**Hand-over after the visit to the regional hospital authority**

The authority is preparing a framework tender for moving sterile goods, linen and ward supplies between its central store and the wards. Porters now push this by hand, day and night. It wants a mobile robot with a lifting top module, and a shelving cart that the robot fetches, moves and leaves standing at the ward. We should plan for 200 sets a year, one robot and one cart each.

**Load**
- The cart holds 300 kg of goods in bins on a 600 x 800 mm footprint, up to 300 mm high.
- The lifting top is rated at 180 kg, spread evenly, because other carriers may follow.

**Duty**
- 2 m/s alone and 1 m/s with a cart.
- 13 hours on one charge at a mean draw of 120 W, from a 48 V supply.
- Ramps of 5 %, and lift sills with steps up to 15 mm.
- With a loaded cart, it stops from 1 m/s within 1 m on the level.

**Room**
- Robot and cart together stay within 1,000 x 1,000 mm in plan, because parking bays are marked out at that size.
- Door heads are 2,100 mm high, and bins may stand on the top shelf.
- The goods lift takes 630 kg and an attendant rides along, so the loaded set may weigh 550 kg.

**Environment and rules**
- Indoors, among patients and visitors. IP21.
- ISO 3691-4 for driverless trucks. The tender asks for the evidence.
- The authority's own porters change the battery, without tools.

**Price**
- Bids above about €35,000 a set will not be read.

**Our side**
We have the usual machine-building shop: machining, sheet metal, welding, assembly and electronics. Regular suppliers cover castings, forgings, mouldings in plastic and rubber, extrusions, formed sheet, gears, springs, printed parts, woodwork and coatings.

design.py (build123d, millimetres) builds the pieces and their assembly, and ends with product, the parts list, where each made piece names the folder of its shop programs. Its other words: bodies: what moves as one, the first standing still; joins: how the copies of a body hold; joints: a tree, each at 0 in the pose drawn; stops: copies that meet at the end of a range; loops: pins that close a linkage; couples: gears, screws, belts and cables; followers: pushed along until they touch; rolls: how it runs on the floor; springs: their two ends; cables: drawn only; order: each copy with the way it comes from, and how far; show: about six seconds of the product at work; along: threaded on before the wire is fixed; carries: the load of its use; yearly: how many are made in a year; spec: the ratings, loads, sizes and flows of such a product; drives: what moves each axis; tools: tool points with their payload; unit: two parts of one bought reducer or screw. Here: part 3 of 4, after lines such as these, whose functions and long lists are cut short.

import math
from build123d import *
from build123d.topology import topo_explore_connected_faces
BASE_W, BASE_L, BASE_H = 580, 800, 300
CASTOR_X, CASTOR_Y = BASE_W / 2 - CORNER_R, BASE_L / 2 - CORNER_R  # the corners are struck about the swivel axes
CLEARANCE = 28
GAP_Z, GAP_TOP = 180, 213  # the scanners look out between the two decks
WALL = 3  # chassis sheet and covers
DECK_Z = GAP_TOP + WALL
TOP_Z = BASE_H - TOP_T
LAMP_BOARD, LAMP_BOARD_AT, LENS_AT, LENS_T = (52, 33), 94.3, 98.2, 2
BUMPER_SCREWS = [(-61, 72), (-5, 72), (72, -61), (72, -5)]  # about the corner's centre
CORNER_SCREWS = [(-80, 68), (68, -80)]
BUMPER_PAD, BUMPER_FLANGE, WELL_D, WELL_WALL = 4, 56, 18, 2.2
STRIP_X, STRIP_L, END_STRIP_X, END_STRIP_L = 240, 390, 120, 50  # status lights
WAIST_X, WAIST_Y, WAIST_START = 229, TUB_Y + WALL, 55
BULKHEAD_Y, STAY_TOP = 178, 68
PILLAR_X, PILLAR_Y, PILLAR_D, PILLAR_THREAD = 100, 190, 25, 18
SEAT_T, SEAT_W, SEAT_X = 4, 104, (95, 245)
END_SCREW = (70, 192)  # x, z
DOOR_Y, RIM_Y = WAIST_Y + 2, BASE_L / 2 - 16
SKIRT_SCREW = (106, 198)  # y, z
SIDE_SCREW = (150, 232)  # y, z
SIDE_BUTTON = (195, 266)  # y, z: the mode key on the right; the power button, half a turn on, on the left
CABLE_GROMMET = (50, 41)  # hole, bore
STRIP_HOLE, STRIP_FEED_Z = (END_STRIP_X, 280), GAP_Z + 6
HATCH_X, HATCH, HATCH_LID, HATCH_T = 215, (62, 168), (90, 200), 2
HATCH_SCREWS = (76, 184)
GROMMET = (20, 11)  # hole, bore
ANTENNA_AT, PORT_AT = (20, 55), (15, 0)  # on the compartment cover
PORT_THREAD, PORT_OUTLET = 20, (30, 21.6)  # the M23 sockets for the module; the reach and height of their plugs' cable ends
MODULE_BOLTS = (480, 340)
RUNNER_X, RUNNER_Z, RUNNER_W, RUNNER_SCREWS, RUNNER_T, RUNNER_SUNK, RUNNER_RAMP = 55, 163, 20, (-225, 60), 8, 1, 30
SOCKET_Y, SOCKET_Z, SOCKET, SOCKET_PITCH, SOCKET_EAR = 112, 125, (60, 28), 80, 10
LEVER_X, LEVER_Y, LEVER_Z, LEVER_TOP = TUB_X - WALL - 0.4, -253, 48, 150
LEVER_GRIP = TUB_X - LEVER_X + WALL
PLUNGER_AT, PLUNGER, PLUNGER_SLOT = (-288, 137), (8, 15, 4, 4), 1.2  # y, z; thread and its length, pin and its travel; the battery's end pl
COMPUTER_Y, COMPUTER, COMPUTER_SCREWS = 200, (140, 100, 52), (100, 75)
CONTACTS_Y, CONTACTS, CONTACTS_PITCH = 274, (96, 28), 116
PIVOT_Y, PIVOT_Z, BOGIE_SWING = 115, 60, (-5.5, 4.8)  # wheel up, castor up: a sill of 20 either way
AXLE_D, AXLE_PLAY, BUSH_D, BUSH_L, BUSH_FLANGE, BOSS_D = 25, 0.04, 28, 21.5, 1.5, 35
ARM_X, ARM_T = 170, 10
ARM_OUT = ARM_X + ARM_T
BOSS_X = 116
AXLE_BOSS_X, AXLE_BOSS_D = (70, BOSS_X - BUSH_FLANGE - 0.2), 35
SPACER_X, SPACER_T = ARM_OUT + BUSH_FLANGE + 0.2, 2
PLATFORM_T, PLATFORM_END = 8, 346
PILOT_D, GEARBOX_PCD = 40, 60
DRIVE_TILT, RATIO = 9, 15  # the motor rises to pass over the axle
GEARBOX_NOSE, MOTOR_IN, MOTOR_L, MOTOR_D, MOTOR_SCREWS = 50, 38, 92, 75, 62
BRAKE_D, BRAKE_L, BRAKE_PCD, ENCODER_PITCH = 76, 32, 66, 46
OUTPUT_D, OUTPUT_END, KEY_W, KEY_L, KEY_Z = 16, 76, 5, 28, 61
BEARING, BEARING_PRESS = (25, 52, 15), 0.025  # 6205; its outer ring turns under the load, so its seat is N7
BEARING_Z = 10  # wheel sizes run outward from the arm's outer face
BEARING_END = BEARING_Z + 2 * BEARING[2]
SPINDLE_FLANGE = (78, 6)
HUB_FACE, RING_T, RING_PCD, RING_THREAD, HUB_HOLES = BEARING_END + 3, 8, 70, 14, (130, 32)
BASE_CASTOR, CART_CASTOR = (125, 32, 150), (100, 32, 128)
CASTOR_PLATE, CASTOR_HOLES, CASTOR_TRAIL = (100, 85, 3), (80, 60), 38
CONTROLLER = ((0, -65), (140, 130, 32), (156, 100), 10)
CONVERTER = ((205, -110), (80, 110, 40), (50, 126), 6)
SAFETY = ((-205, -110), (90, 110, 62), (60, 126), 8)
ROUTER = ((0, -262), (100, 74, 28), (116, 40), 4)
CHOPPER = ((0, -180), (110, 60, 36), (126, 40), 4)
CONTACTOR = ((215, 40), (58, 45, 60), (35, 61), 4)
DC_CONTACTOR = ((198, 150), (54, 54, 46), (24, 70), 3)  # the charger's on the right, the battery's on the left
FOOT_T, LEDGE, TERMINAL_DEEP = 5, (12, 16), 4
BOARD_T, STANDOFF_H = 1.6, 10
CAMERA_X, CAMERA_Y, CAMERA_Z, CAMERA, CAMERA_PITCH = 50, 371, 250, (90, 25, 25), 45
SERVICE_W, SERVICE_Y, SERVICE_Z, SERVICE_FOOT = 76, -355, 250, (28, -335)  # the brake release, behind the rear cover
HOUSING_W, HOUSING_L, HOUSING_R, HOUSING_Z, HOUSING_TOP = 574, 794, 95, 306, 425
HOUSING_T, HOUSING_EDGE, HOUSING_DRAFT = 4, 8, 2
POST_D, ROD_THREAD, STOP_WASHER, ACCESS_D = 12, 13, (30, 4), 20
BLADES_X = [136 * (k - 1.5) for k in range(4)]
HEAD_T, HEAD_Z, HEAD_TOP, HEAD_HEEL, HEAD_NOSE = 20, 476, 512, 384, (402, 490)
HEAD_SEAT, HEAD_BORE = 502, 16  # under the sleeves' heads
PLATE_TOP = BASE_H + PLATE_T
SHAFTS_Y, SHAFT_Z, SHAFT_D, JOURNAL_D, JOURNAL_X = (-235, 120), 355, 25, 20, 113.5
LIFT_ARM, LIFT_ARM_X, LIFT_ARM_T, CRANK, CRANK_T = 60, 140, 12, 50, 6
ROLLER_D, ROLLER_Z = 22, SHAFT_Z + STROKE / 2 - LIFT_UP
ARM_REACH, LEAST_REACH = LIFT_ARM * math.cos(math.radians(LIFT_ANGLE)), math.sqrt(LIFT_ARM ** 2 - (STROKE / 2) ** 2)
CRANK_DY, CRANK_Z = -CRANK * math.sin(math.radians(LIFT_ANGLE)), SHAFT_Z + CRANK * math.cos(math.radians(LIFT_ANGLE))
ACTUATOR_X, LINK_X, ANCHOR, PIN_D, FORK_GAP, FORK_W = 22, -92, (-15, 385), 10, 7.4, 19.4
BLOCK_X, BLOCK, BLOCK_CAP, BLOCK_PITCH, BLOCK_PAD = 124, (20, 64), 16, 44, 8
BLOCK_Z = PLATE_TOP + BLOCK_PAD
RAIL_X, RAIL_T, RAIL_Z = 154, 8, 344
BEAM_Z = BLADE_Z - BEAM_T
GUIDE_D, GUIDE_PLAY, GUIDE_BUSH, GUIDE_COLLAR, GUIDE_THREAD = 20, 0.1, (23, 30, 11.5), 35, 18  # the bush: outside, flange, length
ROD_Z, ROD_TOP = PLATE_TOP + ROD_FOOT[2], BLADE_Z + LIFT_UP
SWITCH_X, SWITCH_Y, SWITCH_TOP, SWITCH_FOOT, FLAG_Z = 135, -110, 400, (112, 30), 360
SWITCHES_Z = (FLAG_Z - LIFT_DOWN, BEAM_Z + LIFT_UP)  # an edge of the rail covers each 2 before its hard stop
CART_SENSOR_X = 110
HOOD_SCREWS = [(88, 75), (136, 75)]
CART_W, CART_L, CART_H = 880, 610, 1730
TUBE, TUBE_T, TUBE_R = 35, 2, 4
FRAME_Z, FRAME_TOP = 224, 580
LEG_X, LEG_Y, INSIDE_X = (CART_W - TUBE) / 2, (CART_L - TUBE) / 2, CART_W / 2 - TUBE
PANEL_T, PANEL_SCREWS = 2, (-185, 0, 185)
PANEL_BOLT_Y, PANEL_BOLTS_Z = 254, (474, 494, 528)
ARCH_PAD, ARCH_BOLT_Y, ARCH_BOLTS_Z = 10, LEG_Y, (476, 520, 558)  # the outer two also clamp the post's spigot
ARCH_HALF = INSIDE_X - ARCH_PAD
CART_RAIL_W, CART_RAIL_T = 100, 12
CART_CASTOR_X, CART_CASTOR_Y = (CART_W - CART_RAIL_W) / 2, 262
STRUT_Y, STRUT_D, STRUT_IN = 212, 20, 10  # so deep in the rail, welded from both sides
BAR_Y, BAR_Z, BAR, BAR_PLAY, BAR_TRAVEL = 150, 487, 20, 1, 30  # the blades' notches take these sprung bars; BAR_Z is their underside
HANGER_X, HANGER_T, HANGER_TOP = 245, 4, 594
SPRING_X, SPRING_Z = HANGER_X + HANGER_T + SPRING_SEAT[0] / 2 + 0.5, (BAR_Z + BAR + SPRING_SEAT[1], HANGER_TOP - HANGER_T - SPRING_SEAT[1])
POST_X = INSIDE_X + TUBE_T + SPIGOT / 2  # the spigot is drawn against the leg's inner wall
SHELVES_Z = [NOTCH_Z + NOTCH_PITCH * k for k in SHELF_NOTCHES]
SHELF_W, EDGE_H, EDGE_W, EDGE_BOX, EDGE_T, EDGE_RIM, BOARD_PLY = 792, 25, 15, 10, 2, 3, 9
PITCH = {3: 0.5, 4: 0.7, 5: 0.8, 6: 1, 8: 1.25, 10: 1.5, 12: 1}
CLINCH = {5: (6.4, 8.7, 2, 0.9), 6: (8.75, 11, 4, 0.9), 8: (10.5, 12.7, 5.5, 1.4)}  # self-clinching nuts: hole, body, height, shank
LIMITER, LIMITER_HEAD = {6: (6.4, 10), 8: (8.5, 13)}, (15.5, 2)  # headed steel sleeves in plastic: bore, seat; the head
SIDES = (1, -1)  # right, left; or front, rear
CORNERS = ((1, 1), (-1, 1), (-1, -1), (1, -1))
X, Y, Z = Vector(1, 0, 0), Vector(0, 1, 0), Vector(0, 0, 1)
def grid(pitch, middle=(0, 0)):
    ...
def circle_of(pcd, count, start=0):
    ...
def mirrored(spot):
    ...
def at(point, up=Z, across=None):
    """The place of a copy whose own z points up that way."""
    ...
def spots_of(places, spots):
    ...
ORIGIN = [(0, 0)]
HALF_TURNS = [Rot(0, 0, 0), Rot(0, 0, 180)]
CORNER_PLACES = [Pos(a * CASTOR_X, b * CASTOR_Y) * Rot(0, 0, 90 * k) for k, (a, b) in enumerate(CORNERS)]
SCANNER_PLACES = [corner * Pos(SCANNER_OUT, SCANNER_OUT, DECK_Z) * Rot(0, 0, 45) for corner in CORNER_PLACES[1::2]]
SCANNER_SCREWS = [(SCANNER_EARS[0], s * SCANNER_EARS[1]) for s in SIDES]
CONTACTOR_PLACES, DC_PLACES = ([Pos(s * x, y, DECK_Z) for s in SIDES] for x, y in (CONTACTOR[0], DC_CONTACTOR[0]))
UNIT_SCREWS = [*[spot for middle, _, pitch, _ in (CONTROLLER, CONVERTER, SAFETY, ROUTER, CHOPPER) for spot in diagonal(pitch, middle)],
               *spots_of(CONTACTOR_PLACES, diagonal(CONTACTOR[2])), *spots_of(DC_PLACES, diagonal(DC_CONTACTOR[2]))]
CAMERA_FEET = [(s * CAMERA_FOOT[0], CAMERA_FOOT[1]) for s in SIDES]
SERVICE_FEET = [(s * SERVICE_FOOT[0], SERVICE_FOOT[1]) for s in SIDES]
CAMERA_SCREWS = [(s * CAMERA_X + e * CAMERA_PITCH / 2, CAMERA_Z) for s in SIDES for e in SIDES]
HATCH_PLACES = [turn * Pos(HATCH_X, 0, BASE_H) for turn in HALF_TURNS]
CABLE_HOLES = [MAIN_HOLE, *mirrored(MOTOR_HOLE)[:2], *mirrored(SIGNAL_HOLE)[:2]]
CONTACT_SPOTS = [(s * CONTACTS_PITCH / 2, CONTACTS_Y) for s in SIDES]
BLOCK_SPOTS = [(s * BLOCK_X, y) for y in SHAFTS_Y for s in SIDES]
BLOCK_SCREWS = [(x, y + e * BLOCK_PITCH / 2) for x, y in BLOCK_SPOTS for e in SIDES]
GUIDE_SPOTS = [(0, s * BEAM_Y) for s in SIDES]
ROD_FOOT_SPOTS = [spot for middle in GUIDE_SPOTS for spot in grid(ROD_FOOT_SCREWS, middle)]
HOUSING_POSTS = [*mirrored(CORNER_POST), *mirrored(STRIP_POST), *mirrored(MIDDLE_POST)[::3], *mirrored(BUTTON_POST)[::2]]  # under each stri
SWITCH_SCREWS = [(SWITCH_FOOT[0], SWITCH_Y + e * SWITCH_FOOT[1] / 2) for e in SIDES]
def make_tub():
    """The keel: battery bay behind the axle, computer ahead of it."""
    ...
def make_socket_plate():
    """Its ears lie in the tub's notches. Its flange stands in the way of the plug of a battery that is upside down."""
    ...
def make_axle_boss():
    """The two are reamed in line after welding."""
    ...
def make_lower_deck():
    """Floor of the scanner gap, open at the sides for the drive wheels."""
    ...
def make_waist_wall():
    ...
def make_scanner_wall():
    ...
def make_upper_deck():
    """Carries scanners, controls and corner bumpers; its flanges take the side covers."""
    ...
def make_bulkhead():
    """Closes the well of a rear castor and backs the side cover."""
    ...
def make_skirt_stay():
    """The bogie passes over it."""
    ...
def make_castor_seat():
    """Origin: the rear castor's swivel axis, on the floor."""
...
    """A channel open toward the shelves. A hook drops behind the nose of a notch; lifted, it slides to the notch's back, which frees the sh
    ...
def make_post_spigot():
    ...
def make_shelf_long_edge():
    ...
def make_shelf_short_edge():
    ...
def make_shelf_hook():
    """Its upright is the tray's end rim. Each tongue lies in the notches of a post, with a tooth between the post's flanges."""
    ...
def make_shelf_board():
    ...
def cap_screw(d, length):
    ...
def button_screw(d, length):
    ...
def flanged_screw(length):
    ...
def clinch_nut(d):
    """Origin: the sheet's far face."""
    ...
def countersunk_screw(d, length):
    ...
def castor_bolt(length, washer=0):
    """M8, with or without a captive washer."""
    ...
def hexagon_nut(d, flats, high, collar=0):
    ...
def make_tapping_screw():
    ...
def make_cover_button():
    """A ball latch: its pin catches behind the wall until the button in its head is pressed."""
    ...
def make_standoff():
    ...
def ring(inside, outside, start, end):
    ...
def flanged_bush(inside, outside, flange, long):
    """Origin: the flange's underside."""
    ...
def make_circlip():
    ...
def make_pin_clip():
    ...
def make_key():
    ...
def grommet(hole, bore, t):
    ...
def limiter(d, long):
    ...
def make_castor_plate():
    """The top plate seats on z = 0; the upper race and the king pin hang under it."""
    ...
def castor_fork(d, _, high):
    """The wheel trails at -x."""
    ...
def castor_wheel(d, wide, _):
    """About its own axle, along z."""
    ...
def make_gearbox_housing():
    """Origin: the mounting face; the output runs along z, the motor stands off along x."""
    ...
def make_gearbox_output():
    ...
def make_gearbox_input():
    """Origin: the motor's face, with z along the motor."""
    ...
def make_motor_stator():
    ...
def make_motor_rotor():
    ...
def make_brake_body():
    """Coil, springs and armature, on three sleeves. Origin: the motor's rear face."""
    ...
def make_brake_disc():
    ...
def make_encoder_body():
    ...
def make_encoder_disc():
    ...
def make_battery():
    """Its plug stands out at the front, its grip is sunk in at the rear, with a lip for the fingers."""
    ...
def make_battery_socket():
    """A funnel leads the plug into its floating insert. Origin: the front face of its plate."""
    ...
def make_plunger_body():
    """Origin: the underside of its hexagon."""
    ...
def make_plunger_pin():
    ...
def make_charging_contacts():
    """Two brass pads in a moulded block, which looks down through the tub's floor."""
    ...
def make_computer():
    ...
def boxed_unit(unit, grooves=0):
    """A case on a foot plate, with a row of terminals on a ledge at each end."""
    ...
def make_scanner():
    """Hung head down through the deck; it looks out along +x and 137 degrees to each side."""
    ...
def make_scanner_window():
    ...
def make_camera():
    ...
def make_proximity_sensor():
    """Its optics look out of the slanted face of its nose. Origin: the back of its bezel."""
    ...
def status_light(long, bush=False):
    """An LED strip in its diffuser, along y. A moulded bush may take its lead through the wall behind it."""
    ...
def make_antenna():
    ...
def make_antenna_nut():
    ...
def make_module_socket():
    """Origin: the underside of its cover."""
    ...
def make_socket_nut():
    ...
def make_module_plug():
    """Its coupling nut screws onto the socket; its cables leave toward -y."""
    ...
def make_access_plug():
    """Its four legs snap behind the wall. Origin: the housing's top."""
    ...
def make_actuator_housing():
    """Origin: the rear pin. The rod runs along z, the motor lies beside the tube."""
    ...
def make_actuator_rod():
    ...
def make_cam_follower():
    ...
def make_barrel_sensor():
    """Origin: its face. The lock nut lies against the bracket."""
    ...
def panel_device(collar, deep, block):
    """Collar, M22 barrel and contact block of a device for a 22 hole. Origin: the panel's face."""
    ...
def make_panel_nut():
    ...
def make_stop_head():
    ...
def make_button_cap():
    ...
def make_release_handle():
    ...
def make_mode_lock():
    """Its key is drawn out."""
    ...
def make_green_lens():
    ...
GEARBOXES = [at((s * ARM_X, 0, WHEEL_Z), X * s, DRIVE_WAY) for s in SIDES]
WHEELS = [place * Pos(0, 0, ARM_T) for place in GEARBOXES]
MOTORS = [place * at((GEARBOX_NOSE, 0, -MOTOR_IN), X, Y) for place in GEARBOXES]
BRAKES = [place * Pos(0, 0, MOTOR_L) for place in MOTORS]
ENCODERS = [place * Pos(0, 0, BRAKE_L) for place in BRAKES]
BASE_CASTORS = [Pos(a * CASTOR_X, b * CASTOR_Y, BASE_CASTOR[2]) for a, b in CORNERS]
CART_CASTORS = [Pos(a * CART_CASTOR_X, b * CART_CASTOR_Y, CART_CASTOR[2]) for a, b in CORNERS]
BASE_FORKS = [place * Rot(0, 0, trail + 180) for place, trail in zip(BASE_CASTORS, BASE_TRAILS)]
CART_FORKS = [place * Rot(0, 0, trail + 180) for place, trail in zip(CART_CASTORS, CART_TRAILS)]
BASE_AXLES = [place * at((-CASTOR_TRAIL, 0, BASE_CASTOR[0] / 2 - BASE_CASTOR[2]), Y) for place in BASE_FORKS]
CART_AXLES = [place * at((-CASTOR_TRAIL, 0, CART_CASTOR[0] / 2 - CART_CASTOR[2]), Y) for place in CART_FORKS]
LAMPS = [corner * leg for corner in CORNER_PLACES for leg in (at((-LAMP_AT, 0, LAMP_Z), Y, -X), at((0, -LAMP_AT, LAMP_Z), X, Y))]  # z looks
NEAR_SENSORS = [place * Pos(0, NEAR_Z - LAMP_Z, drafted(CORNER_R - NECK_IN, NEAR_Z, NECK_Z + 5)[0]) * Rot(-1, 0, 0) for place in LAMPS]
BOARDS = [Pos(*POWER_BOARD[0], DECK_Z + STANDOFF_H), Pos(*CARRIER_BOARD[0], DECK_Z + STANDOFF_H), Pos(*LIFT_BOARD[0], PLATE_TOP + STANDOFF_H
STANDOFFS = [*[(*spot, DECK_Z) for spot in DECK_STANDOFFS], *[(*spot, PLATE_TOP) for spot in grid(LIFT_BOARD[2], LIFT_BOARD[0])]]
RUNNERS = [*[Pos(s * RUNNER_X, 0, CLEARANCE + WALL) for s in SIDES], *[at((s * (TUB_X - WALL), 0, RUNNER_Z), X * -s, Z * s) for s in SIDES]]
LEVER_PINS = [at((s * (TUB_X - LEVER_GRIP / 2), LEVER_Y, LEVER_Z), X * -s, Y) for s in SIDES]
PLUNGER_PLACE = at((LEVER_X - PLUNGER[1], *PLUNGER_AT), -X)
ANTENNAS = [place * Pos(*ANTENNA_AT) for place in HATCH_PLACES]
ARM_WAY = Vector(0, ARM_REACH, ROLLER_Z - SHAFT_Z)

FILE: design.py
CRANK_WAY = Vector(0, CRANK_DY, CRANK_Z - SHAFT_Z)
CRANKS = [(ACTUATOR_X, SHAFTS_Y[0]), *[(LINK_X, y) for y in SHAFTS_Y]]
PINS = [*[(x, y + CRANK_DY, CRANK_Z) for x, y in CRANKS], (ACTUATOR_X, *ANCHOR)]  # each fork straddles a plate and the flange of its bush
ACTUATOR_WAY = (Vector(PINS[0]) - Vector(PINS[3])).normalized()
ACTUATOR = at(Vector(PINS[3]) + X * 0.5, ACTUATOR_WAY, X)
POSTS = [Pos(a * POST_X, b * LEG_Y, FRAME_TOP) * HALF_TURNS[a < 0] for a, b in CORNERS]
SHELVES = [Pos(0, 0, z) for z in SHELVES_Z]
WALLS = [(f"{wall}-{k + 1}", turn, end) for wall, end in (("Waist wall", 1), ("Scanner wall", -1)) for k, turn in enumerate(HALF_TURNS)]
CLINCH_NUTS = {  # each with the copy that it is pressed into
    "Clinch nut": [*[(wall, turn * at((WAIST_X - WALL, end * SKIRT_SCREW[0], SKIRT_SCREW[1]), -X)) for wall, turn, end in WALLS],
                   *[(wall, at((s * END_SCREW[0], DOOR_Y - WALL, END_SCREW[1]), -Y)) for wall, s in zip(("Waist wall-1", "Scanner wall-2"), SIDES)],
                   *[("Lower deck-1", Pos(*spot, GAP_Z)) for spot in spots_of(CORNER_PLACES, CORNER_SCREWS)],
                   *[("Upper deck-1", at((x, y, SIDE_SCREW[1]), X * -a)) for (a, _), (x, y) in zip(CORNERS, mirrored((BASE_W / 2 - 2 * WALL, SIDE_SCREW[0])))],
                   *[("Upper deck-1", at((*spot, GAP_TOP), -Z)) for spot in spots_of(CORNER_PLACES, BUMPER_SCREWS)]],
    "Scanner nut": [("Upper deck-1", at((*spot, GAP_TOP), -Z)) for spot in spots_of(SCANNER_PLACES, SCANNER_SCREWS)],
    "Seat nut": [(f"Castor seat-{n}", place * Pos(*spot, SEAT_T)) for n, place in zip((2, 1), BASE_CASTORS[2:]) for spot in grid(CASTOR_HOLES)],
}
RELEASE_PLACE = at((0, SERVICE_Y, SERVICE_Z), -Y, X)
SIDE_DEVICES = [turn * at((BASE_W / 2, *SIDE_BUTTON), X, Y) for turn in HALF_TURNS]
PORTS = [place * Pos(*PORT_AT) for place in HATCH_PLACES]
SPRINGS = [(s * SPRING_X, e * BAR_Y) for e in SIDES for s in SIDES]
SEATS = [at((*spot, z), up) for z, up in ((BAR_Z + BAR, Z), (HANGER_TOP - HANGER_T, -Z)) for spot in SPRINGS]


def fan(places, spots, z, up=Z):
    """Places for screws at these spots of each place."""
    return [place * at((*spot, z), up) for place in places for spot in spots]


def copies(piece, places):
    return [place * piece for place in places]


HERE = [Pos(0, 0, 0)]

if __name__ == "__main__":
    assembly = Compound(children=[
        make_tub(),  # Tub-1
        make_socket_plate(),  # Socket plate-1
        *copies(make_axle_boss(), [at((s * AXLE_BOSS_X[0], PIVOT_Y, PIVOT_Z), X * s) for s in SIDES]),  # Axle boss
        make_lower_deck(),  # Lower deck-1
        *copies(make_waist_wall(), HALF_TURNS),  # Waist wall
        *copies(make_scanner_wall(), HALF_TURNS),  # Scanner wall
        make_upper_deck(),  # Upper deck-1
        *copies(make_bulkhead(), [Pos(0, -BULKHEAD_Y) * turn for turn in HALF_TURNS]),  # Bulkhead
        *copies(make_skirt_stay(), [Pos(0, BULKHEAD_Y) * turn for turn in HALF_TURNS]),  # Skirt stay
        *copies(make_castor_seat(), [Pos(0, -CASTOR_Y) * turn * Pos(CASTOR_X, 0) for turn in HALF_TURNS]),  # Castor seat
        *copies(clinch_nut(6), [place for _, place in CLINCH_NUTS["Clinch nut"]]),  # Clinch nut
        *copies(clinch_nut(5), [place for _, place in CLINCH_NUTS["Scanner nut"]]),  # Scanner nut
        *copies(clinch_nut(8), [place for _, place in CLINCH_NUTS["Seat nut"]]),  # Seat nut
        *copies(grommet(*GROMMET, WALL), fan(HERE, mirrored(STRIP_HOLE), GAP_TOP)),  # Deck grommet
        *copies(grommet(*CABLE_GROMMET, WALL), [Pos(*spot, z) for z in (GAP_Z - WALL, GAP_TOP) for spot in CABLE_HOLES]),  # Cable grommet
        *copies(make_pillar(), fan(HERE, mirrored((PILLAR_X, PILLAR_Y)), GAP_Z)),  # Pillar
        Pos(0, 0, TOP_Z) * make_top_plate(),  # Top plate-1
        *copies(countersunk_screw(8, 25), fan(HERE, mirrored((PILLAR_X, PILLAR_Y)), BASE_H)),  # Top plate screw
        *copies(make_compartment_cover(), HATCH_PLACES),  # Compartment cover
        *copies(button_screw(3, 8), fan(HATCH_PLACES, grid(HATCH_SCREWS), HATCH_T)),  # Compartment screw
        *copies(make_module_socket(), PORTS),  # Module socket
        *copies(make_socket_nut(), PORTS),  # Socket nut
        *copies(make_module_plug(), PORTS),  # Module plug
        *copies(make_antenna(), ANTENNAS),  # Antenna
        *copies(make_antenna_nut(), ANTENNAS),  # Antenna nut

        *copies(make_battery_runner(), RUNNERS),  # Battery runner
        *copies(countersunk_screw(3, 10), fan(RUNNERS, [(0, y) for y in RUNNER_SCREWS], RUNNER_T - RUNNER_SUNK)),  # Runner screw
        make_battery(),  # Battery-1
        Pos(0, SOCKET_Y + WALL, SOCKET_Z) * make_battery_socket(),  # Battery socket-1
        *copies(button_screw(3, 8), [at((s * SOCKET_PITCH / 2, SOCKET_Y + WALL + FOOT_T, SOCKET_Z), Y) for s in SIDES]),  # Socket screw
        Pos(0, LEVER_Y, LEVER_Z) * make_battery_lever(),  # Battery lever-1
        *copies(make_lever_pin(), LEVER_PINS),  # Lever pin
        *copies(make_pin_clip(), [place * Pos(0, 0, 0.15 + LEVER_GRIP / 2) for place in LEVER_PINS]),  # Lever clip
        PLUNGER_PLACE * make_plunger_body(),  # Index plunger body-1
        PLUNGER_PLACE * make_plunger_pin(),  # Index plunger pin-1
        at((LEVER_X - WALL, *PLUNGER_AT), -X) * hexagon_nut(PLUNGER[0], 13, 4),  # Plunger nut-1
        Pos(0, COMPUTER_Y, CLEARANCE + WALL) * make_computer(),  # Computer-1
        Pos(0, CONTACTS_Y, CLEARANCE + WALL) * make_charging_contacts(),  # Charging contacts-1
        *copies(button_screw(4, 8), fan(HERE, grid(COMPUTER_SCREWS, (0, COMPUTER_Y)) + CONTACT_SPOTS, CLEARANCE, -Z)),  # Floor screw

        at((0, PIVOT_Y, PIVOT_Z), X) * make_bogie_axle(),  # Bogie axle-1
        *copies(make_bogie_spacer(), [at((s * SPACER_X, PIVOT_Y, PIVOT_Z), X * s) for s in SIDES]),  # Bogie spacer
        *copies(make_circlip(), [at((s * (SPACER_X + SPACER_T), PIVOT_Y, PIVOT_Z), X * s, Y) for s in SIDES]),  # Axle circlip
        *copies(make_bogie_arm(), [Pos(s * (ARM_X + ARM_T / 2), 0) for s in SIDES]),  # Bogie arm
        *copies(make_castor_platform(), [at((s * CASTOR_X, CASTOR_Y, BASE_CASTOR[2] + PLATFORM_T / 2), Z * s, X * s) for s in SIDES]),  # Castor platform
        *copies(make_pivot_boss(), [at((s * BOSS_X, PIVOT_Y, PIVOT_Z), X * s) for s in SIDES]),  # Pivot boss
        *copies(flanged_bush(AXLE_D, BUSH_D, 35, BUSH_L), [at((s * x, PIVOT_Y, PIVOT_Z), X * s * way) for s in SIDES for x, way in ((BOSS_X, -1), (ARM_OUT, 1))]),  # Pivot bush
        *copies(make_gearbox_housing(), GEARBOXES),  # Gearbox housing
        *copies(make_gearbox_output(), GEARBOXES),  # Gearbox output
        *copies(make_gearbox_input(), MOTORS),  # Gearbox input
        *copies(make_motor_stator(), MOTORS),  # Drive motor stator
        *copies(make_motor_rotor(), MOTORS),  # Drive motor rotor
        *copies(cap_screw(5, 16), fan(MOTORS, grid((MOTOR_SCREWS,) * 2), 8)),  # Motor screw
        *copies(make_brake_body(), BRAKES),  # Brake body
        *copies(make_brake_disc(), BRAKES),  # Brake disc
        *copies(cap_screw(4, 40), fan(BRAKES, circle_of(BRAKE_PCD, 3, 90), BRAKE_L)),  # Brake screw
        *copies(make_encoder_body(), ENCODERS),  # Encoder body
        *copies(make_encoder_disc(), ENCODERS),  # Encoder disc
        *copies(button_screw(3, 8), fan(ENCODERS, circle_of(ENCODER_PITCH, 2), 2)),  # Encoder screw
        *copies(make_wheel_spindle(), WHEELS),  # Wheel spindle
        *copies(countersunk_screw(6, 25), fan(WHEELS, circle_of(GEARBOX_PCD, 4, 45), SPINDLE_FLANGE[1])),  # Spindle screw

        *copies(ring(BEARING[0], 33.6, 0, BEARING[2]), [place * Pos(0, 0, BEARING_Z + k * BEARING[2]) for place in WHEELS for k in (0, 1)]),  # Wheel bearing inner ring
        *copies(ring(33.8, BEARING[1], 0, BEARING[2]), [place * Pos(0, 0, BEARING_Z + k * BEARING[2]) for place in WHEELS for k in (0, 1)]),  # Wheel bearing outer ring
        *copies(make_circlip(), [place * Pos(0, 0, BEARING_END) for place in WHEELS]),  # Spindle circlip
        *copies(make_wheel_hub(), WHEELS),  # Wheel hub
        *copies(make_drive_tyre(), WHEELS),  # Drive tyre
        *copies(make_key(), WHEELS),  # Wheel key
        *copies(make_drive_ring(), WHEELS),  # Drive ring
        *copies(cap_screw(6, 20), fan(WHEELS, circle_of(RING_PCD, 6), HUB_FACE + RING_T)),  # Ring screw
        *copies(make_castor_plate(), BASE_CASTORS),  # Base castor plate
        *copies(castor_fork(*BASE_CASTOR), BASE_FORKS),  # Base castor fork
        *copies(castor_wheel(*BASE_CASTOR), BASE_AXLES),  # Base castor wheel
        *copies(castor_bolt(12, washer=1), fan(BASE_CASTORS[:2], grid(CASTOR_HOLES), -CASTOR_PLATE[2], -Z)),  # Front castor bolt
        *copies(castor_bolt(16), fan(BASE_CASTORS[2:], grid(CASTOR_HOLES), -CASTOR_PLATE[2], -Z)),  # Rear castor bolt

        Pos(*CONTROLLER[0], DECK_Z) * boxed_unit(CONTROLLER, grooves=11),  # Motor controller-1
        Pos(*CONVERTER[0], DECK_Z) * boxed_unit(CONVERTER, grooves=7),  # Converter-1
        Pos(*SAFETY[0], DECK_Z) * boxed_unit(SAFETY),  # Safety controller-1
        Pos(*ROUTER[0], DECK_Z) * boxed_unit(ROUTER),  # Router-1
        *copies(boxed_unit(CONTACTOR), CONTACTOR_PLACES),  # Stop contactor
        *copies(boxed_unit(DC_CONTACTOR), DC_PLACES),  # DC contactor
        Pos(*CHOPPER[0], DECK_Z) * boxed_unit(CHOPPER, grooves=9),  # Brake chopper-1
        *copies(button_screw(3, 8), fan(HERE, UNIT_SCREWS, DECK_Z + FOOT_T)),  # Unit screw
        *copies(make_standoff(), [Pos(*spot) for spot in STANDOFFS]),  # Standoff
        BOARDS[0] * make_power_board(),  # Power board-1
        BOARDS[1] * make_carrier_board(),  # Carrier board-1
        BOARDS[2] * make_lift_board(),  # Lift board-1
        *copies(button_screw(3, 6), [Pos(x, y, z + STANDOFF_H + BOARD_T) for x, y, z in STANDOFFS]),  # Board screw
        *copies(make_scanner(), SCANNER_PLACES),  # Safety laser scanner
        *copies(make_scanner_window(), SCANNER_PLACES),  # Scanner window
        *copies(button_screw(5, 10), fan(SCANNER_PLACES, SCANNER_SCREWS, FOOT_T)),  # Scanner screw
        make_camera_bracket(),  # Camera bracket-1
        *copies(button_screw(3, 6), fan(HERE, CAMERA_FEET, DECK_Z + WALL)),  # Camera bracket screw
        *copies(make_camera(), [Pos(s * CAMERA_X, CAMERA_Y, CAMERA_Z) for s in SIDES]),  # Depth camera
        *copies(button_screw(3, 8), [at((x, CAMERA_Y - WALL, z), -Y) for x, z in CAMERA_SCREWS]),  # Camera screw
        make_service_panel(),  # Service panel-1
        *copies(button_screw(3, 8), fan(HERE, SERVICE_FEET, DECK_Z + HOUSING_T)),  # Service panel screw
        SIDE_DEVICES[1] * panel_device((30, 8), 44, 7.7),  # Power button-1
        SIDE_DEVICES[1] * make_button_cap(),  # Power cap-1
        RELEASE_PLACE * panel_device((30, 8), 44, 7.7),  # Brake release switch-1
        RELEASE_PLACE * make_release_handle(),  # Brake release handle-1
        SIDE_DEVICES[0] * panel_device((30, 8), 44, 7.7),  # Mode switch-1
        SIDE_DEVICES[0] * make_mode_lock(),  # Mode lock-1

        *copies(make_lower_corner(), CORNER_PLACES),  # Lower corner
        *copies(flanged_screw(10), fan(CORNER_PLACES, CORNER_SCREWS, GAP_Z - 2 * WALL, -Z)),  # Lower corner screw
        *copies(make_corner_bumper(), CORNER_PLACES),  # Corner bumper
        *copies(flanged_screw(12), fan(CORNER_PLACES, BUMPER_SCREWS, DECK_Z + BUMPER_PAD)),  # Bumper screw
        *copies(make_lamp_lens(), fan(LAMPS, ORIGIN, LENS_AT)),  # Lamp lens
        *copies(make_lamp_board(), [place * Pos(0, 0, LAMP_BOARD_AT - BOARD_T) for place in LAMPS]),  # Lamp board
        *copies(make_proximity_sensor(), NEAR_SENSORS),  # Proximity sensor
        make_front_cover(),  # Front cover-1
        *copies(flanged_screw(10), [at((s * END_SCREW[0], DOOR_Y + WALL, END_SCREW[1]), Y) for s in SIDES]),  # Front cover screw
        HALF_TURNS[1] * make_rear_cover(),  # Rear cover-1
        *copies(make_cover_button(), [at((s * END_SCREW[0], -DOOR_Y - WALL, END_SCREW[1]), -Y) for s in SIDES]),  # Rear cover button
        *copies(make_side_cover(), HALF_TURNS),  # Side cover
        *copies(make_upper_side_cover(), HALF_TURNS),  # Upper side cover
        *copies(flanged_screw(10), [turn * at((x, s * y, z), X) for turn in HALF_TURNS for x, (y, z) in ((WAIST_X + WALL, SKIRT_SCREW), (BASE_W / 2, SIDE_SCREW)) for s in SIDES]),  # Side cover screw
        *copies(status_light(STRIP_L), [turn * Pos(STRIP_X, 0, GAP_Z) for turn in HALF_TURNS]),  # Side status light
        *copies(status_light(END_STRIP_L, bush=True), [Pos(a * END_STRIP_X, b * (WAIST_Y + 2), GAP_Z) * Rot(0, 0, 90 * b) for a, b in CORNERS]),  # End status light

        Pos(0, 0, BASE_H) * make_module_plate(),  # Module plate-1
        Pos(ACTUATOR_X, 0) * make_anchor_rib(),  # Anchor rib-1
        *copies(cap_screw(8, 16), fan(HERE, grid(MODULE_BOLTS), PLATE_TOP)),  # Module bolt
        *copies(make_rod_foot(), fan(HERE, GUIDE_SPOTS, PLATE_TOP)),  # Rod foot
        *copies(flanged_screw(20), fan(HERE, ROD_FOOT_SPOTS, ROD_Z)),  # Rod foot screw
        *copies(make_guide_rod(), fan(HERE, GUIDE_SPOTS, ROD_Z)),  # Guide rod
        *copies(countersunk_screw(10, 30), fan(HERE, GUIDE_SPOTS, PLATE_TOP + 0.3, -Z)),  # Rod screw
        *copies(make_housing_post(), fan(HERE, HOUSING_POSTS, PLATE_TOP)),  # Housing post
        *copies(countersunk_screw(5, 16), fan(HERE, HOUSING_POSTS, BASE_H, -Z)),  # Foot screw
        *copies(make_stop_washer(), fan(HERE, GUIDE_SPOTS, ROD_TOP)),  # Stop washer
        *copies(countersunk_screw(5, 16), fan(HERE, GUIDE_SPOTS, ROD_TOP + STOP_WASHER[1])),  # Stop screw
        *copies(make_bearing_pad(), fan(HERE, BLOCK_SPOTS, PLATE_TOP)),  # Bearing pad
        *copies(make_bearing_block(), [Pos(*spot, SHAFT_Z) for spot in BLOCK_SPOTS]),  # Bearing block
        *copies(make_bearing_cap(), [at((*spot, SHAFT_Z), -Z, X) for spot in BLOCK_SPOTS]),  # Bearing cap
        *copies(limiter(6, SHAFT_Z + BLOCK_CAP - BLOCK_Z), fan(HERE, BLOCK_SCREWS, BLOCK_Z)),  # Bearing sleeve
        *copies(cap_screw(6, 65), fan(HERE, BLOCK_SCREWS, SHAFT_Z + BLOCK_CAP + LIMITER_HEAD[1])),  # Bearing screw
        *copies(make_lift_shaft(), [at((0, y, SHAFT_Z), X, ARM_WAY) for y in SHAFTS_Y]),  # Lift shaft
        *copies(make_lift_arm(), [at((s * (LIFT_ARM_X + LIFT_ARM_T / 2), y, SHAFT_Z), X, ARM_WAY) for y in SHAFTS_Y for s in SIDES]),  # Lift arm
        *copies(make_cam_follower(), [at((s * (LIFT_ARM_X + LIFT_ARM_T), y + ARM_REACH, ROLLER_Z), X * s) for y in SHAFTS_Y for s in SIDES]),  # Cam follower
        *copies(hexagon_nut(10, 16, 5), [at((s * LIFT_ARM_X, y + ARM_REACH, ROLLER_Z), X * -s) for y in SHAFTS_Y for s in SIDES]),  # Follower nut
        *copies(make_crank(), [at((x, y, SHAFT_Z), X, CRANK_WAY) for x, y in CRANKS]),  # Crank
        *copies(flanged_bush(PIN_D, PIN_D + 2, 18, CRANK_T + 1), [at(Vector(pin) + X * CRANK_T / 2, X) for pin in PINS]),  # Pin bush
        *copies(make_tie_link(), [at(Vector(PINS[1]) + X * (0.5 + s * (FORK_W + FORK_GAP) / 4), X, Y) for s in SIDES]),  # Tie link
        *copies(make_link_pin(), [at(Vector(pin) + X * 0.5, X) for pin in PINS]),  # Link pin
        *copies(make_pin_clip(), [at(Vector(pin) + X * (0.65 + FORK_W / 2), X, -Z) for pin in PINS]),  # Pin clip
        ACTUATOR * make_actuator_housing(),  # Lift actuator housing-1
        ACTUATOR * make_actuator_rod(),  # Lift actuator rod-1
        *copies(make_carriage_rail(), [Pos(s * (RAIL_X + RAIL_T / 2), 0) for s in SIDES]),  # Carriage rail
        *copies(make_carriage_beam(), [Pos(*spot, BEAM_Z) for spot in GUIDE_SPOTS]),  # Carriage beam
        *copies(flanged_bush(GUIDE_D, *GUIDE_BUSH), fan(HERE, GUIDE_SPOTS, BEAM_Z, -Z)),  # Guide bush
        *copies(make_lift_blade(), [Pos(x, 0) for x in BLADES_X]),  # Lift blade
        *copies(make_blade_head(), [Pos(x, 0) for x in BLADES_X]),  # Blade head
        *copies(limiter(8, HEAD_SEAT - HEAD_Z), fan([Pos(x, 0) for x in BLADES_X], GUIDE_SPOTS, HEAD_Z)),  # Blade sleeve
        *copies(cap_screw(8, 120), fan([Pos(x, 0) for x in BLADES_X], GUIDE_SPOTS, HEAD_SEAT + LIMITER_HEAD[1])),  # Blade screw
        make_switch_bracket(),  # Switch bracket-1
        *copies(button_screw(5, 8), fan(HERE, SWITCH_SCREWS, PLATE_TOP + WALL)),  # Switch bracket screw
        make_board_hood(),  # Board hood-1
        *copies(button_screw(5, 8), fan(HERE, HOOD_SCREWS, PLATE_TOP + WALL)),  # Hood screw
        *copies(make_barrel_sensor(), [at((SWITCH_X - WALL + 20, SWITCH_Y, z), X) for z in SWITCHES_Z]),  # End switch
        Pos(CART_SENSOR_X, -BAR_Y, SWITCH_TOP - WALL + 20) * make_barrel_sensor(),  # Cart sensor-1
        make_housing(),  # Housing-1
        *copies(button_screw(5, 12), fan(HERE, HOUSING_POSTS, HOUSING_TOP)),  # Housing screw
        *copies(make_access_plug(), fan(HERE, grid(MODULE_BOLTS), HOUSING_TOP)),  # Access plug
        *copies(panel_device((40, 8), 46, 7.7), PANEL_DEVICES[:2]),  # Emergency stop button
        *copies(make_stop_head(), PANEL_DEVICES[:2]),  # Emergency stop head
        PANEL_DEVICES[2] * panel_device((30, 8), 44, 7.7),  # Resume button-1
        PANEL_DEVICES[2] * make_button_cap(),  # Resume cap-1
        PANEL_DEVICES[3] * panel_device((40, 8), 36, 7.7),  # Green lamp-1
        PANEL_DEVICES[3] * make_green_lens(),  # Green lens-1
        *copies(make_panel_nut(), [*PANEL_DEVICES, RELEASE_PLACE, *[place * Pos(0, 0, HOUSING_T - WALL) for place in SIDE_DEVICES]]),  # Panel nut

        *copies(make_cart_leg(), [turn * Pos(LEG_X, s * LEG_Y, FRAME_Z) for turn in HALF_TURNS for s in SIDES]),  # Cart leg
        *copies(make_cart_top_tube(), [turn * at((LEG_X, 0, FRAME_TOP - TUBE / 2), -Z, -X) for turn in HALF_TURNS]),  # Cart top tube
        *copies(make_cart_bottom_tube(), [turn * Pos(LEG_X, 0, FRAME_Z + TUBE / 2) for turn in HALF_TURNS]),  # Cart bottom tube
        *copies(make_cart_strut(), [turn * Pos(LEG_X, s * STRUT_Y, CART_CASTOR[2] + CART_RAIL_T - STRUT_IN) for turn in HALF_TURNS for s in SIDES]),  # Cart strut
        *copies(make_cart_rail(), [turn * Pos(CART_CASTOR_X, 0, CART_CASTOR[2]) for turn in HALF_TURNS]),  # Cart rail
        *copies(make_cart_panel(), HALF_TURNS),  # Cart panel
        *copies(make_tapping_screw(), [turn * at((LEG_X, y, z), up) for turn in HALF_TURNS for z, up in ((FRAME_Z + TUBE + PANEL_T, Z), (FRAME_TOP - TUBE - PANEL_T, -Z)) for y in PANEL_SCREWS]),  # Panel screw
        *copies(make_cart_arch(), HALF_TURNS),  # Cart arch
        *copies(make_arch_pad(), [turn * Pos(INSIDE_X - ARCH_PAD / 2, 0) * end for turn in HALF_TURNS for end in HALF_TURNS]),  # Arch pad
        *copies(button_screw(6, 10), [turn * at((INSIDE_X + PANEL_T, s * PANEL_BOLT_Y, z), X) for turn in HALF_TURNS for s in SIDES for z in PANEL_BOLTS_Z]),  # Panel bolt
        *copies(cap_screw(8, 12), [turn * at((ARCH_HALF - WALL, s * ARCH_BOLT_Y, ARCH_BOLTS_Z[1]), -X) for turn in HALF_TURNS for s in SIDES]),  # Arch screw
        *copies(cap_screw(8, 25), [turn * at((ARCH_HALF - WALL, s * ARCH_BOLT_Y, z), -X) for turn in HALF_TURNS for s in SIDES for z in ARCH_BOLTS_Z[::2]]),  # Post screw
        *copies(make_guide_web(), HALF_TURNS),  # Guide web
        *copies(make_bar_hanger(), HALF_TURNS),  # Bar hanger
        *copies(make_draw_bar(), [Pos(0, s * BAR_Y, BAR_Z + BAR / 2) for s in SIDES]),  # Draw bar
        *copies(make_spring_seat(), SEATS),  # Spring seat
        *copies(make_bar_spring(), fan(HERE, SPRINGS, SPRING_Z[0])),  # Bar spring
        *copies(button_screw(6, 30), fan(HERE, SPRINGS, BAR_Z, -Z)),  # Bar screw
        *copies(button_screw(6, 16), fan(HERE, SPRINGS, HANGER_TOP)),  # Seat screw
        *copies(make_castor_plate(), CART_CASTORS),  # Cart castor plate
        *copies(castor_fork(*CART_CASTOR), CART_FORKS),  # Cart castor fork
        *copies(castor_wheel(*CART_CASTOR), CART_AXLES),  # Cart castor wheel
        *copies(button_screw(8, 25), fan(CART_CASTORS, grid(CASTOR_HOLES), CART_RAIL_T)),  # Cart castor screw
        *copies(hexagon_nut(8, 13, 6.8, collar=2.4), fan(CART_CASTORS, grid(CASTOR_HOLES), -CASTOR_PLATE[2], -Z)),  # Cart castor nut
        *copies(make_post(), POSTS),  # Post
        *copies(make_post_spigot(), POSTS),  # Post spigot
        *copies(make_shelf_long_edge(), [shelf * turn * Pos(0, CART_L / 2) for shelf in SHELVES for turn in HALF_TURNS]),  # Shelf long edge
        *copies(make_shelf_short_edge(), [shelf * turn * Pos(SHELF_W / 2, 0) * Rot(0, 0, -90) for shelf in SHELVES for turn in HALF_TURNS]),  # Shelf short edge
        *copies(make_shelf_hook(), [shelf * turn for shelf in SHELVES for turn in HALF_TURNS]),  # Shelf hook
        *copies(make_shelf_board(), [shelf * Pos(0, 0, EDGE_BOX) for shelf in SHELVES]),  # Shelf board
    ])


# ---- The product

def made(material, finish):
    return {"material": material, "finish": finish}


def unit(name, material, finish, grams, threads=()):
    return {"bought": name, "material": material, "finish": finish, "grams": grams, **({"threads": list(threads)} if threads else {})}


def standard(name, finish="zinc steel"):
    return {"bought": name, "finish": finish}


def thread(d, start, end, male=False, pitch=None):
    return {"male": male, "d": d, "pitch": pitch or PITCH[d], "from": list(start), "to": list(end)}


def threads_along_z(d, spots, start, end):
    return [thread(d, (*spot, start), (*spot, end)) for spot in spots]


def named(piece, *numbers):
    return [f"{piece}-{k}" for k in numbers]


def every(piece, count, batch=0):
    """The copies of a piece, or one batch of them."""
    return named(piece, *range(batch * count + 1, (batch + 1) * count + 1))


def point(place, spot=(0, 0, 0)):
    return [round(v, 3) for v in (place * Pos(*spot)).position]


def way(place, direction=Z):
    return [round(v, 6) for v in (place * Pos(direction)).position - place.position]


def put(names, direction=None, travel=60):
    step = {"put": [names] if isinstance(names, str) else names}
    return step if direction is None else {**step, "from": list(direction), "travel": travel}


def group(name, *steps):
    return {"group": name, "steps": list(steps)}


def hinge(name, on, place, **more):
    return {"name": name, "type": "hinge", "on": on, "moves": name, "at": point(place), "axis": way(place), **more}


STEEL, STRONG, SHEET_ALLOY, BAR_ALLOY = "mild steel S235", "structural steel S355", "aluminium 5052-H32", "aluminium 6061-T6"
GREY_PAINT, BLACK_PAINT, GREY_PLASTIC, ZINC = "#3c4045 paint", "#101218 paint", "#3f4348 plastic", "zinc steel"
GEARBOX_NAME = f"right-angle bevel planetary gearbox {RATIO}:1, 60 N m, lip seal, keyed shaft {OUTPUT_D}"
MOTOR_NAME = "brushless motor 48 V, 500 W, 3000 rpm, 1.6 N m, Hall sensors"
BRAKE_NAME = "spring-applied brake 2 N m, 24 V, bore 10, 76 x 32"
ENCODER_NAME = "incremental encoder kit, 100 lines, 5 V, bore 10"
ACTUATOR_NAME = "electric linear actuator 24 V, 4000 N, 10 mm/s, stroke 50, self-locking, Hall encoder, push-only spline against trapping, IP65"
BASE_CASTOR_NAME = "swivel castor with a polyurethane wheel 125 x 32, plate 100 x 85, 200 kg"
CART_CASTOR_NAME = "swivel castor with a nylon wheel 100 x 32, plate 100 x 85, 200 kg"
SCANNER_NAME = "safety laser scanner 275 degrees, 3 m field, switchable field sets, Ethernet, 24 V 4 W"
STOP_NAME = "emergency stop button for a 22 hole, yellow collar, mushroom head 30, twist release, 2 NC, IP65 front and rear, moulded lead"
RESUME_NAME = "industrial push button 22 mm, momentary, 1 NO, blue, lit 24 V, IP65 front and rear, moulded lead"
GREEN_NAME = "dome signal lamp 22 mm, LED, 24 V, green, IP65 front and rear, moulded lead"
POWER_NAME = "industrial push button 22 mm, momentary, 1 NO, 60 V DC 2 A"
RELEASE_NAME = "compact rotary switch for a 22 hole, 2 positions, 2 NO + 1 NC, 24 V 2 A"
MODE_NAME = "compact key switch for a 22 hole, 3 positions, 2 NO, 24 V 2 A"
PORT_NAME = "circular connector M23, 12 poles, 8 A, keyed, IP67"
PLUNGER_NAME, LOCKED = "index plunger M8x1, pin 4, travel 4, no rest position", "with nylon patch DIN 267-28"
PANEL_THREAD = [thread(22, (0, 0, -0.5), (0, 0, -16), True, 1.5)]
BARREL_THREAD = [thread(12, (0, 0, -1), (0, 0, -20), True)]

PIECES = {
    **{name: made(STEEL, "#2b2d31 paint") for name in ("Tub", "Socket plate", "Axle boss", "Waist wall", "Scanner wall", "Upper deck", "Bulkhead", "Skirt stay", "Castor seat", "Pillar")},
    "Lower deck": made(STEEL, GREY_PAINT),
    "Top plate": made(BAR_ALLOY, "#8e8b8a paint"),
    "Compartment cover": made(SHEET_ALLOY, "aluminium"),
    "Battery runner": made("acetal (POM)", "white plastic"),
    "Battery lever": {**made(STEEL, ZINC), "threads": [thread(PLUNGER[0], *[(x, PLUNGER_AT[0] - LEVER_Y, PLUNGER_AT[1] - LEVER_Z) for x in (LEVER_X - WALL, LEVER_X)], pitch=1)]},
    "Camera bracket": made(STEEL, ZINC),
    "Bogie axle": made("steel C45", ZINC),
    "Bogie spacer": made(STEEL, ZINC),
    **{name: made(STRONG, BLACK_PAINT) for name in ("Bogie arm", "Castor platform", "Pivot boss")},
    "Wheel spindle": made("alloy steel 42CrMo4", "blackened steel"),
    "Wheel hub": made(BAR_ALLOY, "aluminium"),
    "Drive tyre": made("TPU", "#3a3a3c rubber"),
    "Drive ring": made("steel C45", ZINC),
    **{name: made("FR4", "green") for name in ("Power board", "Carrier board", "Lift board", "Lamp board")},
    **{name: made("ABS", GREY_PLASTIC) for name in ("Lower corner", "Corner bumper")},
    **{name: made("ABS", "#50555a plastic") for name in ("Front cover", "Rear cover")},
    **{name: made("ABS", GREY_PLASTIC) for name in ("Side cover", "Upper side cover")},
    "Lamp lens": made("acrylic", "#f4f6ff plastic"),
    "Housing": made("ABS", "#4e5358 plastic"),
    **{name: made(STRONG, BLACK_PAINT) for name in ("Module plate", "Anchor rib", "Bearing pad")},
    **{name: made(STRONG, ZINC) for name in ("Lift shaft", "Lift arm", "Crank", "Tie link", "Carriage rail", "Carriage beam")},
    **{name: made("steel C45", ZINC) for name in ("Link pin", "Lever pin")},
    "Guide rod": made("steel C45", "steel"),
    "Stop washer": made(STEEL, ZINC),
    "Switch bracket": made(STEEL, ZINC),
    "Housing post": made(BAR_ALLOY, "aluminium"),
    **{name: made("acetal (POM)", "white plastic") for name in ("Bearing block", "Bearing cap")},
    "Lift blade": made(BAR_ALLOY, "#1b1c20 paint"),
    "Blade head": made("acetal (POM)", "#26282c plastic"),
    **{name: made(STEEL, BLACK_PAINT) for name in ("Cart leg", "Cart top tube", "Cart bottom tube", "Cart panel", "Arch pad", "Guide web")},
    "Draw bar": made(STRONG, ZINC),
    **{name: made(STRONG, BLACK_PAINT) for name in ("Cart strut", "Cart rail", "Cart arch")},
    "Post": made(STRONG, ZINC),
    "Post spigot": made(STEEL, ZINC),
    **{name: made("aluminium 6063-T6", "aluminium") for name in ("Shelf long edge", "Shelf short edge")},
    "Shelf hook": made(SHEET_ALLOY, "aluminium"),
    "Shelf board": made("plywood", "#b4bfd6 paint"),
    "Service panel": made(SHEET_ALLOY, "aluminium"),
    "Board hood": made(SHEET_ALLOY, "aluminium"),
    **{name: made(BAR_ALLOY, "aluminium") for name in ("Rod foot", "Spring seat")},
    "Bar hanger": made(STRONG, BLACK_PAINT),
    "Bar spring": made("spring steel", "blackened steel"),
}
for name, piece in PIECES.items():
    piece["folder"] = name.lower().replace(" ", "_")

PIECES.update({
    # All that rides and shakes is locked by a nylon patch, with no adhesive, so that the PC cases and the ABS covers do not crack
    **{name: standard(f"{size} {LOCKED}") for size, names in {
        "ISO7380 M3x6": ["Board screw", "Camera bracket screw"], "ISO7380 M3x8": ["Compartment screw", "Encoder screw", "Camera screw", "Socket screw", "Unit screw", "Service panel screw"], "ISO7380 M4x8": ["Floor screw"],
        "ISO7380 M5x8": ["Switch bracket screw", "Hood screw"], "ISO7380 M5x10": ["Scanner screw"], "ISO7380 M5x12": ["Housing screw"], "ISO7380 M6x10": ["Panel bolt"], "ISO7380 M6x16": ["Seat screw"], "ISO7380 M6x30": ["Bar screw"],
        "ISO4762 M4x40": ["Brake screw"], "ISO4762 M5x16": ["Motor screw"], "ISO4762 M6x20": ["Ring screw"], "ISO4762 M6x65": ["Bearing screw"],
        "ISO4762 M8x12": ["Arch screw"], "ISO4762 M8x16": ["Module bolt"], "ISO4762 M8x25": ["Post screw"], "ISO4762 M8x120": ["Blade screw"], "ISO4017 M8x16": ["Rear castor bolt"], "ISO4035 M10x1": ["Follower nut"],
        "ISO10642 M3x10": ["Runner screw"], "ISO10642 M5x16": ["Foot screw", "Stop screw"], "ISO10642 M6x25": ["Spindle screw"], "ISO10642 M8x25": ["Top plate screw"], "ISO10642 M10x30": ["Rod screw"]}.items() for name in names},
    **{name: standard(size) for size, names in {
        "TAPPING 4.2x9.5": ["Panel screw"], "ISO7380 M8x25": ["Cart castor screw"], "ISO7040 M8": ["Cart castor nut"], "ISO4035 M8x1": ["Plunger nut"], "CLINCH M5": ["Scanner nut"], "CLINCH M6": ["Clinch nut"],
        "DIN6799 8": ["Pin clip", "Lever clip"], "BEARING 6205": ["Wheel bearing inner ring", "Wheel bearing outer ring"]}.items() for name in names},
    **{name: unit(f"flanged button screw ISO 7380-2 M6 x {long} {LOCKED}", "steel", "blackened steel", 4, [thread(6, (0, 0, 0), (0, 0, -long), True)])
       for name, long in (("Front cover screw", 10), ("Side cover screw", 10), ("Lower corner screw", 10), ("Bumper screw", 12), ("Rod foot screw", 20))},
    "Front castor bolt": unit("hexagon bolt M8 x 12 with a captive serrated lock washer", "steel", ZINC, 11, [thread(8, (0, 0, 0), (0, 0, -11), True)]),
    "Seat nut": unit("self-clinching nut M8", "steel", ZINC, 4, [thread(8, (0, 0, CLINCH[8][2]), (0, 0, -CLINCH[8][3]))]),
    "Bearing sleeve": unit("headed steel compression limiter for M6, 57 long", "steel", ZINC, 22),
    "Blade sleeve": unit("headed steel compression limiter for M8, 26 long", "steel", ZINC, 17),
    "Cable grommet": unit("rubber grommet for a 50 hole in 3 sheet, bore 41", "rubber", "black rubber", 6),
    "Deck grommet": unit("rubber grommet for a 20 hole in 3 sheet, bore 11", "rubber", "black rubber", 2),
    **{name: {**unit("shaft circlip DIN 471 25 x 1.2", "spring steel", "blackened steel", 2), "flexible": True} for name in ("Axle circlip", "Spindle circlip")},
    "Rear cover button": unit("push-button ball latch, pin 8.5, knurled neck, head 18", "stainless steel", "black plastic", 12),
    "Standoff": unit("male-female hexagon standoff M3 x 10 + 4, 5.5 across flats, brass", "brass", "brass", 2, [thread(3, (0, 0, 0), (0, 0, -4), True), *threads_along_z(3, ORIGIN, STANDOFF_H, STANDOFF_H - 6)]),
    "Module socket": unit(f"{PORT_NAME}, panel socket with a seal", "brass", "chrome", 45, [thread(PORT_THREAD, (0, 0, 0), (0, 0, -10), True, 1.5), thread(23, (0, 0, 6), (0, 0, 16), True, 1)]),
    "Socket nut": unit("lock nut M20 x 1.5, 24 across flats", "brass", "chrome", 6, [thread(PORT_THREAD, (0, 0, 0), (0, 0, -4), pitch=1.5)]),
    "Module plug": unit(f"{PORT_NAME}, angled cable plug", "zinc", "chrome", 80, [thread(23, (0, 0, 6), (0, 0, 16), pitch=1)]),
    "Access plug": {**unit("hole plug 20 mm, flat head 24, for a wall of 4", "PA6", "#4e5358 plastic", 1), "flexible": True},
    "Antenna": unit("dual-band stub antenna on an SMA bulkhead socket", "brass and TPE", "black plastic", 12, [thread(6.35, (0, 0, 0), (0, 0, -8), True, 0.706)]),
    "Antenna nut": unit("SMA nut 1/4-36, 10 across flats", "brass", "brass", 1, [thread(6.35, (0, 0, 0), (0, 0, -2.5), pitch=0.706)]),
    "Battery": unit("lithium-ion battery 48 V 45 Ah, 2100 Wh, 13 x 9 cells 21700, with BMS protection and thermistor", "aluminium case", "#24262b paint", 13000),
    "Battery socket": unit("blind-mate battery connector 60 V 75 A with CAN contacts, floating 1.5 each way", "PA6-GF30", "black plastic", 90),
    "Index plunger body": unit(PLUNGER_NAME, ZINC, ZINC, 6, [thread(PLUNGER[0], (0, 0, -1), (0, 0, -PLUNGER[1]), True, 1)]),
    "Index plunger pin": unit(PLUNGER_NAME, "steel pin with a PA6 knob", "black plastic", 6),
    "Computer": unit("fanless industrial computer 24 V 30 W", "aluminium", "#30343a paint", 950, threads_along_z(4, grid(COMPUTER_SCREWS), 0, 8)),
    "Charging contacts": unit("charging contact block, 2 poles, 60 V 40 A", "brass in PA6-GF30", "brass", 130, threads_along_z(4, [(s * CONTACTS_PITCH / 2, 0) for s in SIDES], 0, 8)),
    "Pivot bush": unit("flanged composite bush 25 x 28 x 21.5, flange 35", "mild steel strip with sintered bronze and PTFE lining", "tin-plated steel", 24),
    "Pin bush": unit("flanged composite bush 10 x 12 x 7, flange 18", "mild steel strip with sintered bronze and PTFE lining", "tin-plated steel", 3),
    "Gearbox housing": unit(GEARBOX_NAME, "aluminium", "aluminium", 1350, [*threads_along_z(6, circle_of(GEARBOX_PCD, 4, 45), 0, -12),
                            *[thread(5, (GEARBOX_NOSE, y, z), (GEARBOX_NOSE - 11, y, z)) for y, z in grid((MOTOR_SCREWS,) * 2, (0, -MOTOR_IN))]]),
    "Gearbox output": unit(GEARBOX_NAME, "steel", "steel", 420),
    "Gearbox input": unit(GEARBOX_NAME, "steel", "steel", 60),

    "Drive motor stator": unit(MOTOR_NAME, "steel and copper", "black paint", 1350, threads_along_z(4, circle_of(BRAKE_PCD, 3, 90), MOTOR_L, MOTOR_L - 10)),
    "Drive motor rotor": unit(MOTOR_NAME, "steel", "steel", 650),
    "Brake body": unit(BRAKE_NAME, "mild steel S235", ZINC, 600, threads_along_z(3, circle_of(ENCODER_PITCH, 2), BRAKE_L, BRAKE_L - 8)),
    "Brake disc": unit(BRAKE_NAME, "steel hub, aluminium disc with linings", "black linings", 53),
    "Encoder body": unit(ENCODER_NAME, "PC", "black plastic", 14),
    "Encoder disc": unit(ENCODER_NAME, "aluminium", "aluminium", 4),
    "Wheel key": unit(f"parallel key DIN 6885 A {KEY_W} x {KEY_W} x {KEY_L}", "steel C45", "steel", 3),
    "Base castor plate": unit(BASE_CASTOR_NAME, ZINC, "#3a3c40 paint", 295),
    "Base castor fork": unit(BASE_CASTOR_NAME, ZINC, "#3a3c40 paint", 390),
    "Base castor wheel": unit(BASE_CASTOR_NAME, "polyurethane", "#77736f rubber", 330),
    "Cart castor plate": unit(CART_CASTOR_NAME, ZINC, ZINC, 295),
    "Cart castor fork": unit(CART_CASTOR_NAME, ZINC, ZINC, 304),
    "Cart castor wheel": unit(CART_CASTOR_NAME, "nylon", "#d2d2d4 plastic", 169),
    "Motor controller": unit("two-channel brushless motor controller 60 V, 2 x 40 A, CAN", "aluminium", "#1f3f78 paint", 620),
    "Converter": unit("DC-DC converter 48 V to 24 V, 15 A, remote on", "aluminium", "aluminium", 520),
    "Safety controller": unit("safety controller 24 V, 16 safe inputs, 8 safe outputs, speed monitor for 2 axes, Ethernet", "PC", "yellow plastic", 420),
    "Router": unit("wireless router, dual band, 5 Ethernet ports, 24 V 5 W", "aluminium", "#30343a paint", 260),
    "Stop contactor": unit("safety contactor, 3 poles 32 A, mirror contact, coil 24 V with diode", "PA6", "#c9cbcc plastic", 280),
    "DC contactor": unit("sealed DC contactor 80 V 100 A, magnetic blow-out, auxiliary contact, coil 48 V 4 W", "PA6", "black plastic", 230),
    "Brake chopper": unit("shunt regulator 57 V with a braking resistor of 2.5 ohm, 1.3 kW for 2 s", "aluminium", "aluminium", 400),
    "Safety laser scanner": unit(SCANNER_NAME, "aluminium", "#d8b400 paint", 560),
    "Scanner window": unit(SCANNER_NAME, "PC", "#0e0e14 plastic", 110),
    "Depth camera": unit("stereo depth camera, USB 3, 90 x 25 x 25", "aluminium", "#17181c paint", 72, [thread(3, (s * CAMERA_PITCH / 2, 0, 0), (s * CAMERA_PITCH / 2, 6, 0)) for s in SIDES]),
    "Proximity sensor": unit("time-of-flight proximity sensor module 24 V, CAN, optics at 35 degrees", "PC", "black plastic", 4),
    "Side status light": unit(f"RGB LED strip 24 V in a polycarbonate diffuser, {STRIP_L} long", "PC", "#e9e25a plastic", 45),
    "End status light": unit(f"RGB LED strip 24 V in a polycarbonate diffuser, {END_STRIP_L} long", "PC", "#e9e25a plastic", 6),
    "Lift actuator housing": unit(ACTUATOR_NAME, "aluminium and steel", "#3a3c40 paint", 1250),
    "Lift actuator rod": unit(ACTUATOR_NAME, "stainless steel", "chrome", 260),
    "Cam follower": unit("needle cam follower KR22, 22 x 12, stud M10 x 1, 4.4 kN", "bearing steel", "steel", 45, [thread(10, (0, 0, -11), (0, 0, -23), True, 1)]),
    "Guide bush": unit("flanged composite bush 20 x 23 x 11.5, flange 30", "mild steel strip with sintered bronze and PTFE lining", "tin-plated steel", 11),
    "End switch": unit("inductive proximity switch M12 x 1, 4 mm, PNP, 24 V", "brass", "chrome", 28, BARREL_THREAD),
    "Cart sensor": unit("photoelectric proximity sensor M12 x 1, background suppression at 90 mm, PNP, 24 V", "brass", "chrome", 28, BARREL_THREAD),
    "Emergency stop button": unit(STOP_NAME, "PA6", "#f0b818 plastic", 34, PANEL_THREAD),
    "Emergency stop head": unit(STOP_NAME, "PA6", "red plastic", 9),
    "Resume button": unit(RESUME_NAME, "PA6", "black plastic", 26, PANEL_THREAD),
    "Resume cap": unit(RESUME_NAME, "PC", "#1565b0 plastic", 3),
    "Green lamp": unit(GREEN_NAME, "PA6", "black plastic", 20, PANEL_THREAD),
    "Green lens": unit(GREEN_NAME, "PC", "#35e08e plastic", 8),
    "Power button": unit(POWER_NAME, "PA6", "black plastic", 26, PANEL_THREAD),
    "Power cap": unit(POWER_NAME, "PC", "white plastic", 3),
    "Brake release switch": unit(RELEASE_NAME, "PA6", "black plastic", 34, PANEL_THREAD),
    "Brake release handle": unit(RELEASE_NAME, "PA6", "black plastic", 4),
    "Mode switch": unit(MODE_NAME, "PA6", "black plastic", 40, PANEL_THREAD),
    "Mode lock": unit(MODE_NAME, "brass", "chrome", 8),
    "Panel nut": unit("ring nut M22 x 1.5", "PA6", "grey plastic", 3, [thread(22, (0, 0, -HOUSING_T), (0, 0, -HOUSING_T - 6), pitch=1.5)]),
})

HANDS, ENDS = ("right", "left"), ("front", "rear")
CORNER_NAMES = ("front right", "front left", "rear left", "rear right")
CART_SIDES = [[*every("Cart leg", 2, k), f"Cart top tube-{k + 1}", f"Cart bottom tube-{k + 1}", *every("Cart strut", 2, k), f"Cart rail-{k + 1}", f"Cart panel-{k + 1}", *every("Panel screw", 6, k)] for k in (0, 1)]
NUTS_IN = [(f"{piece}-{k + 1}", *seat) for piece, seats in CLINCH_NUTS.items() for k, seat in enumerate(seats)]
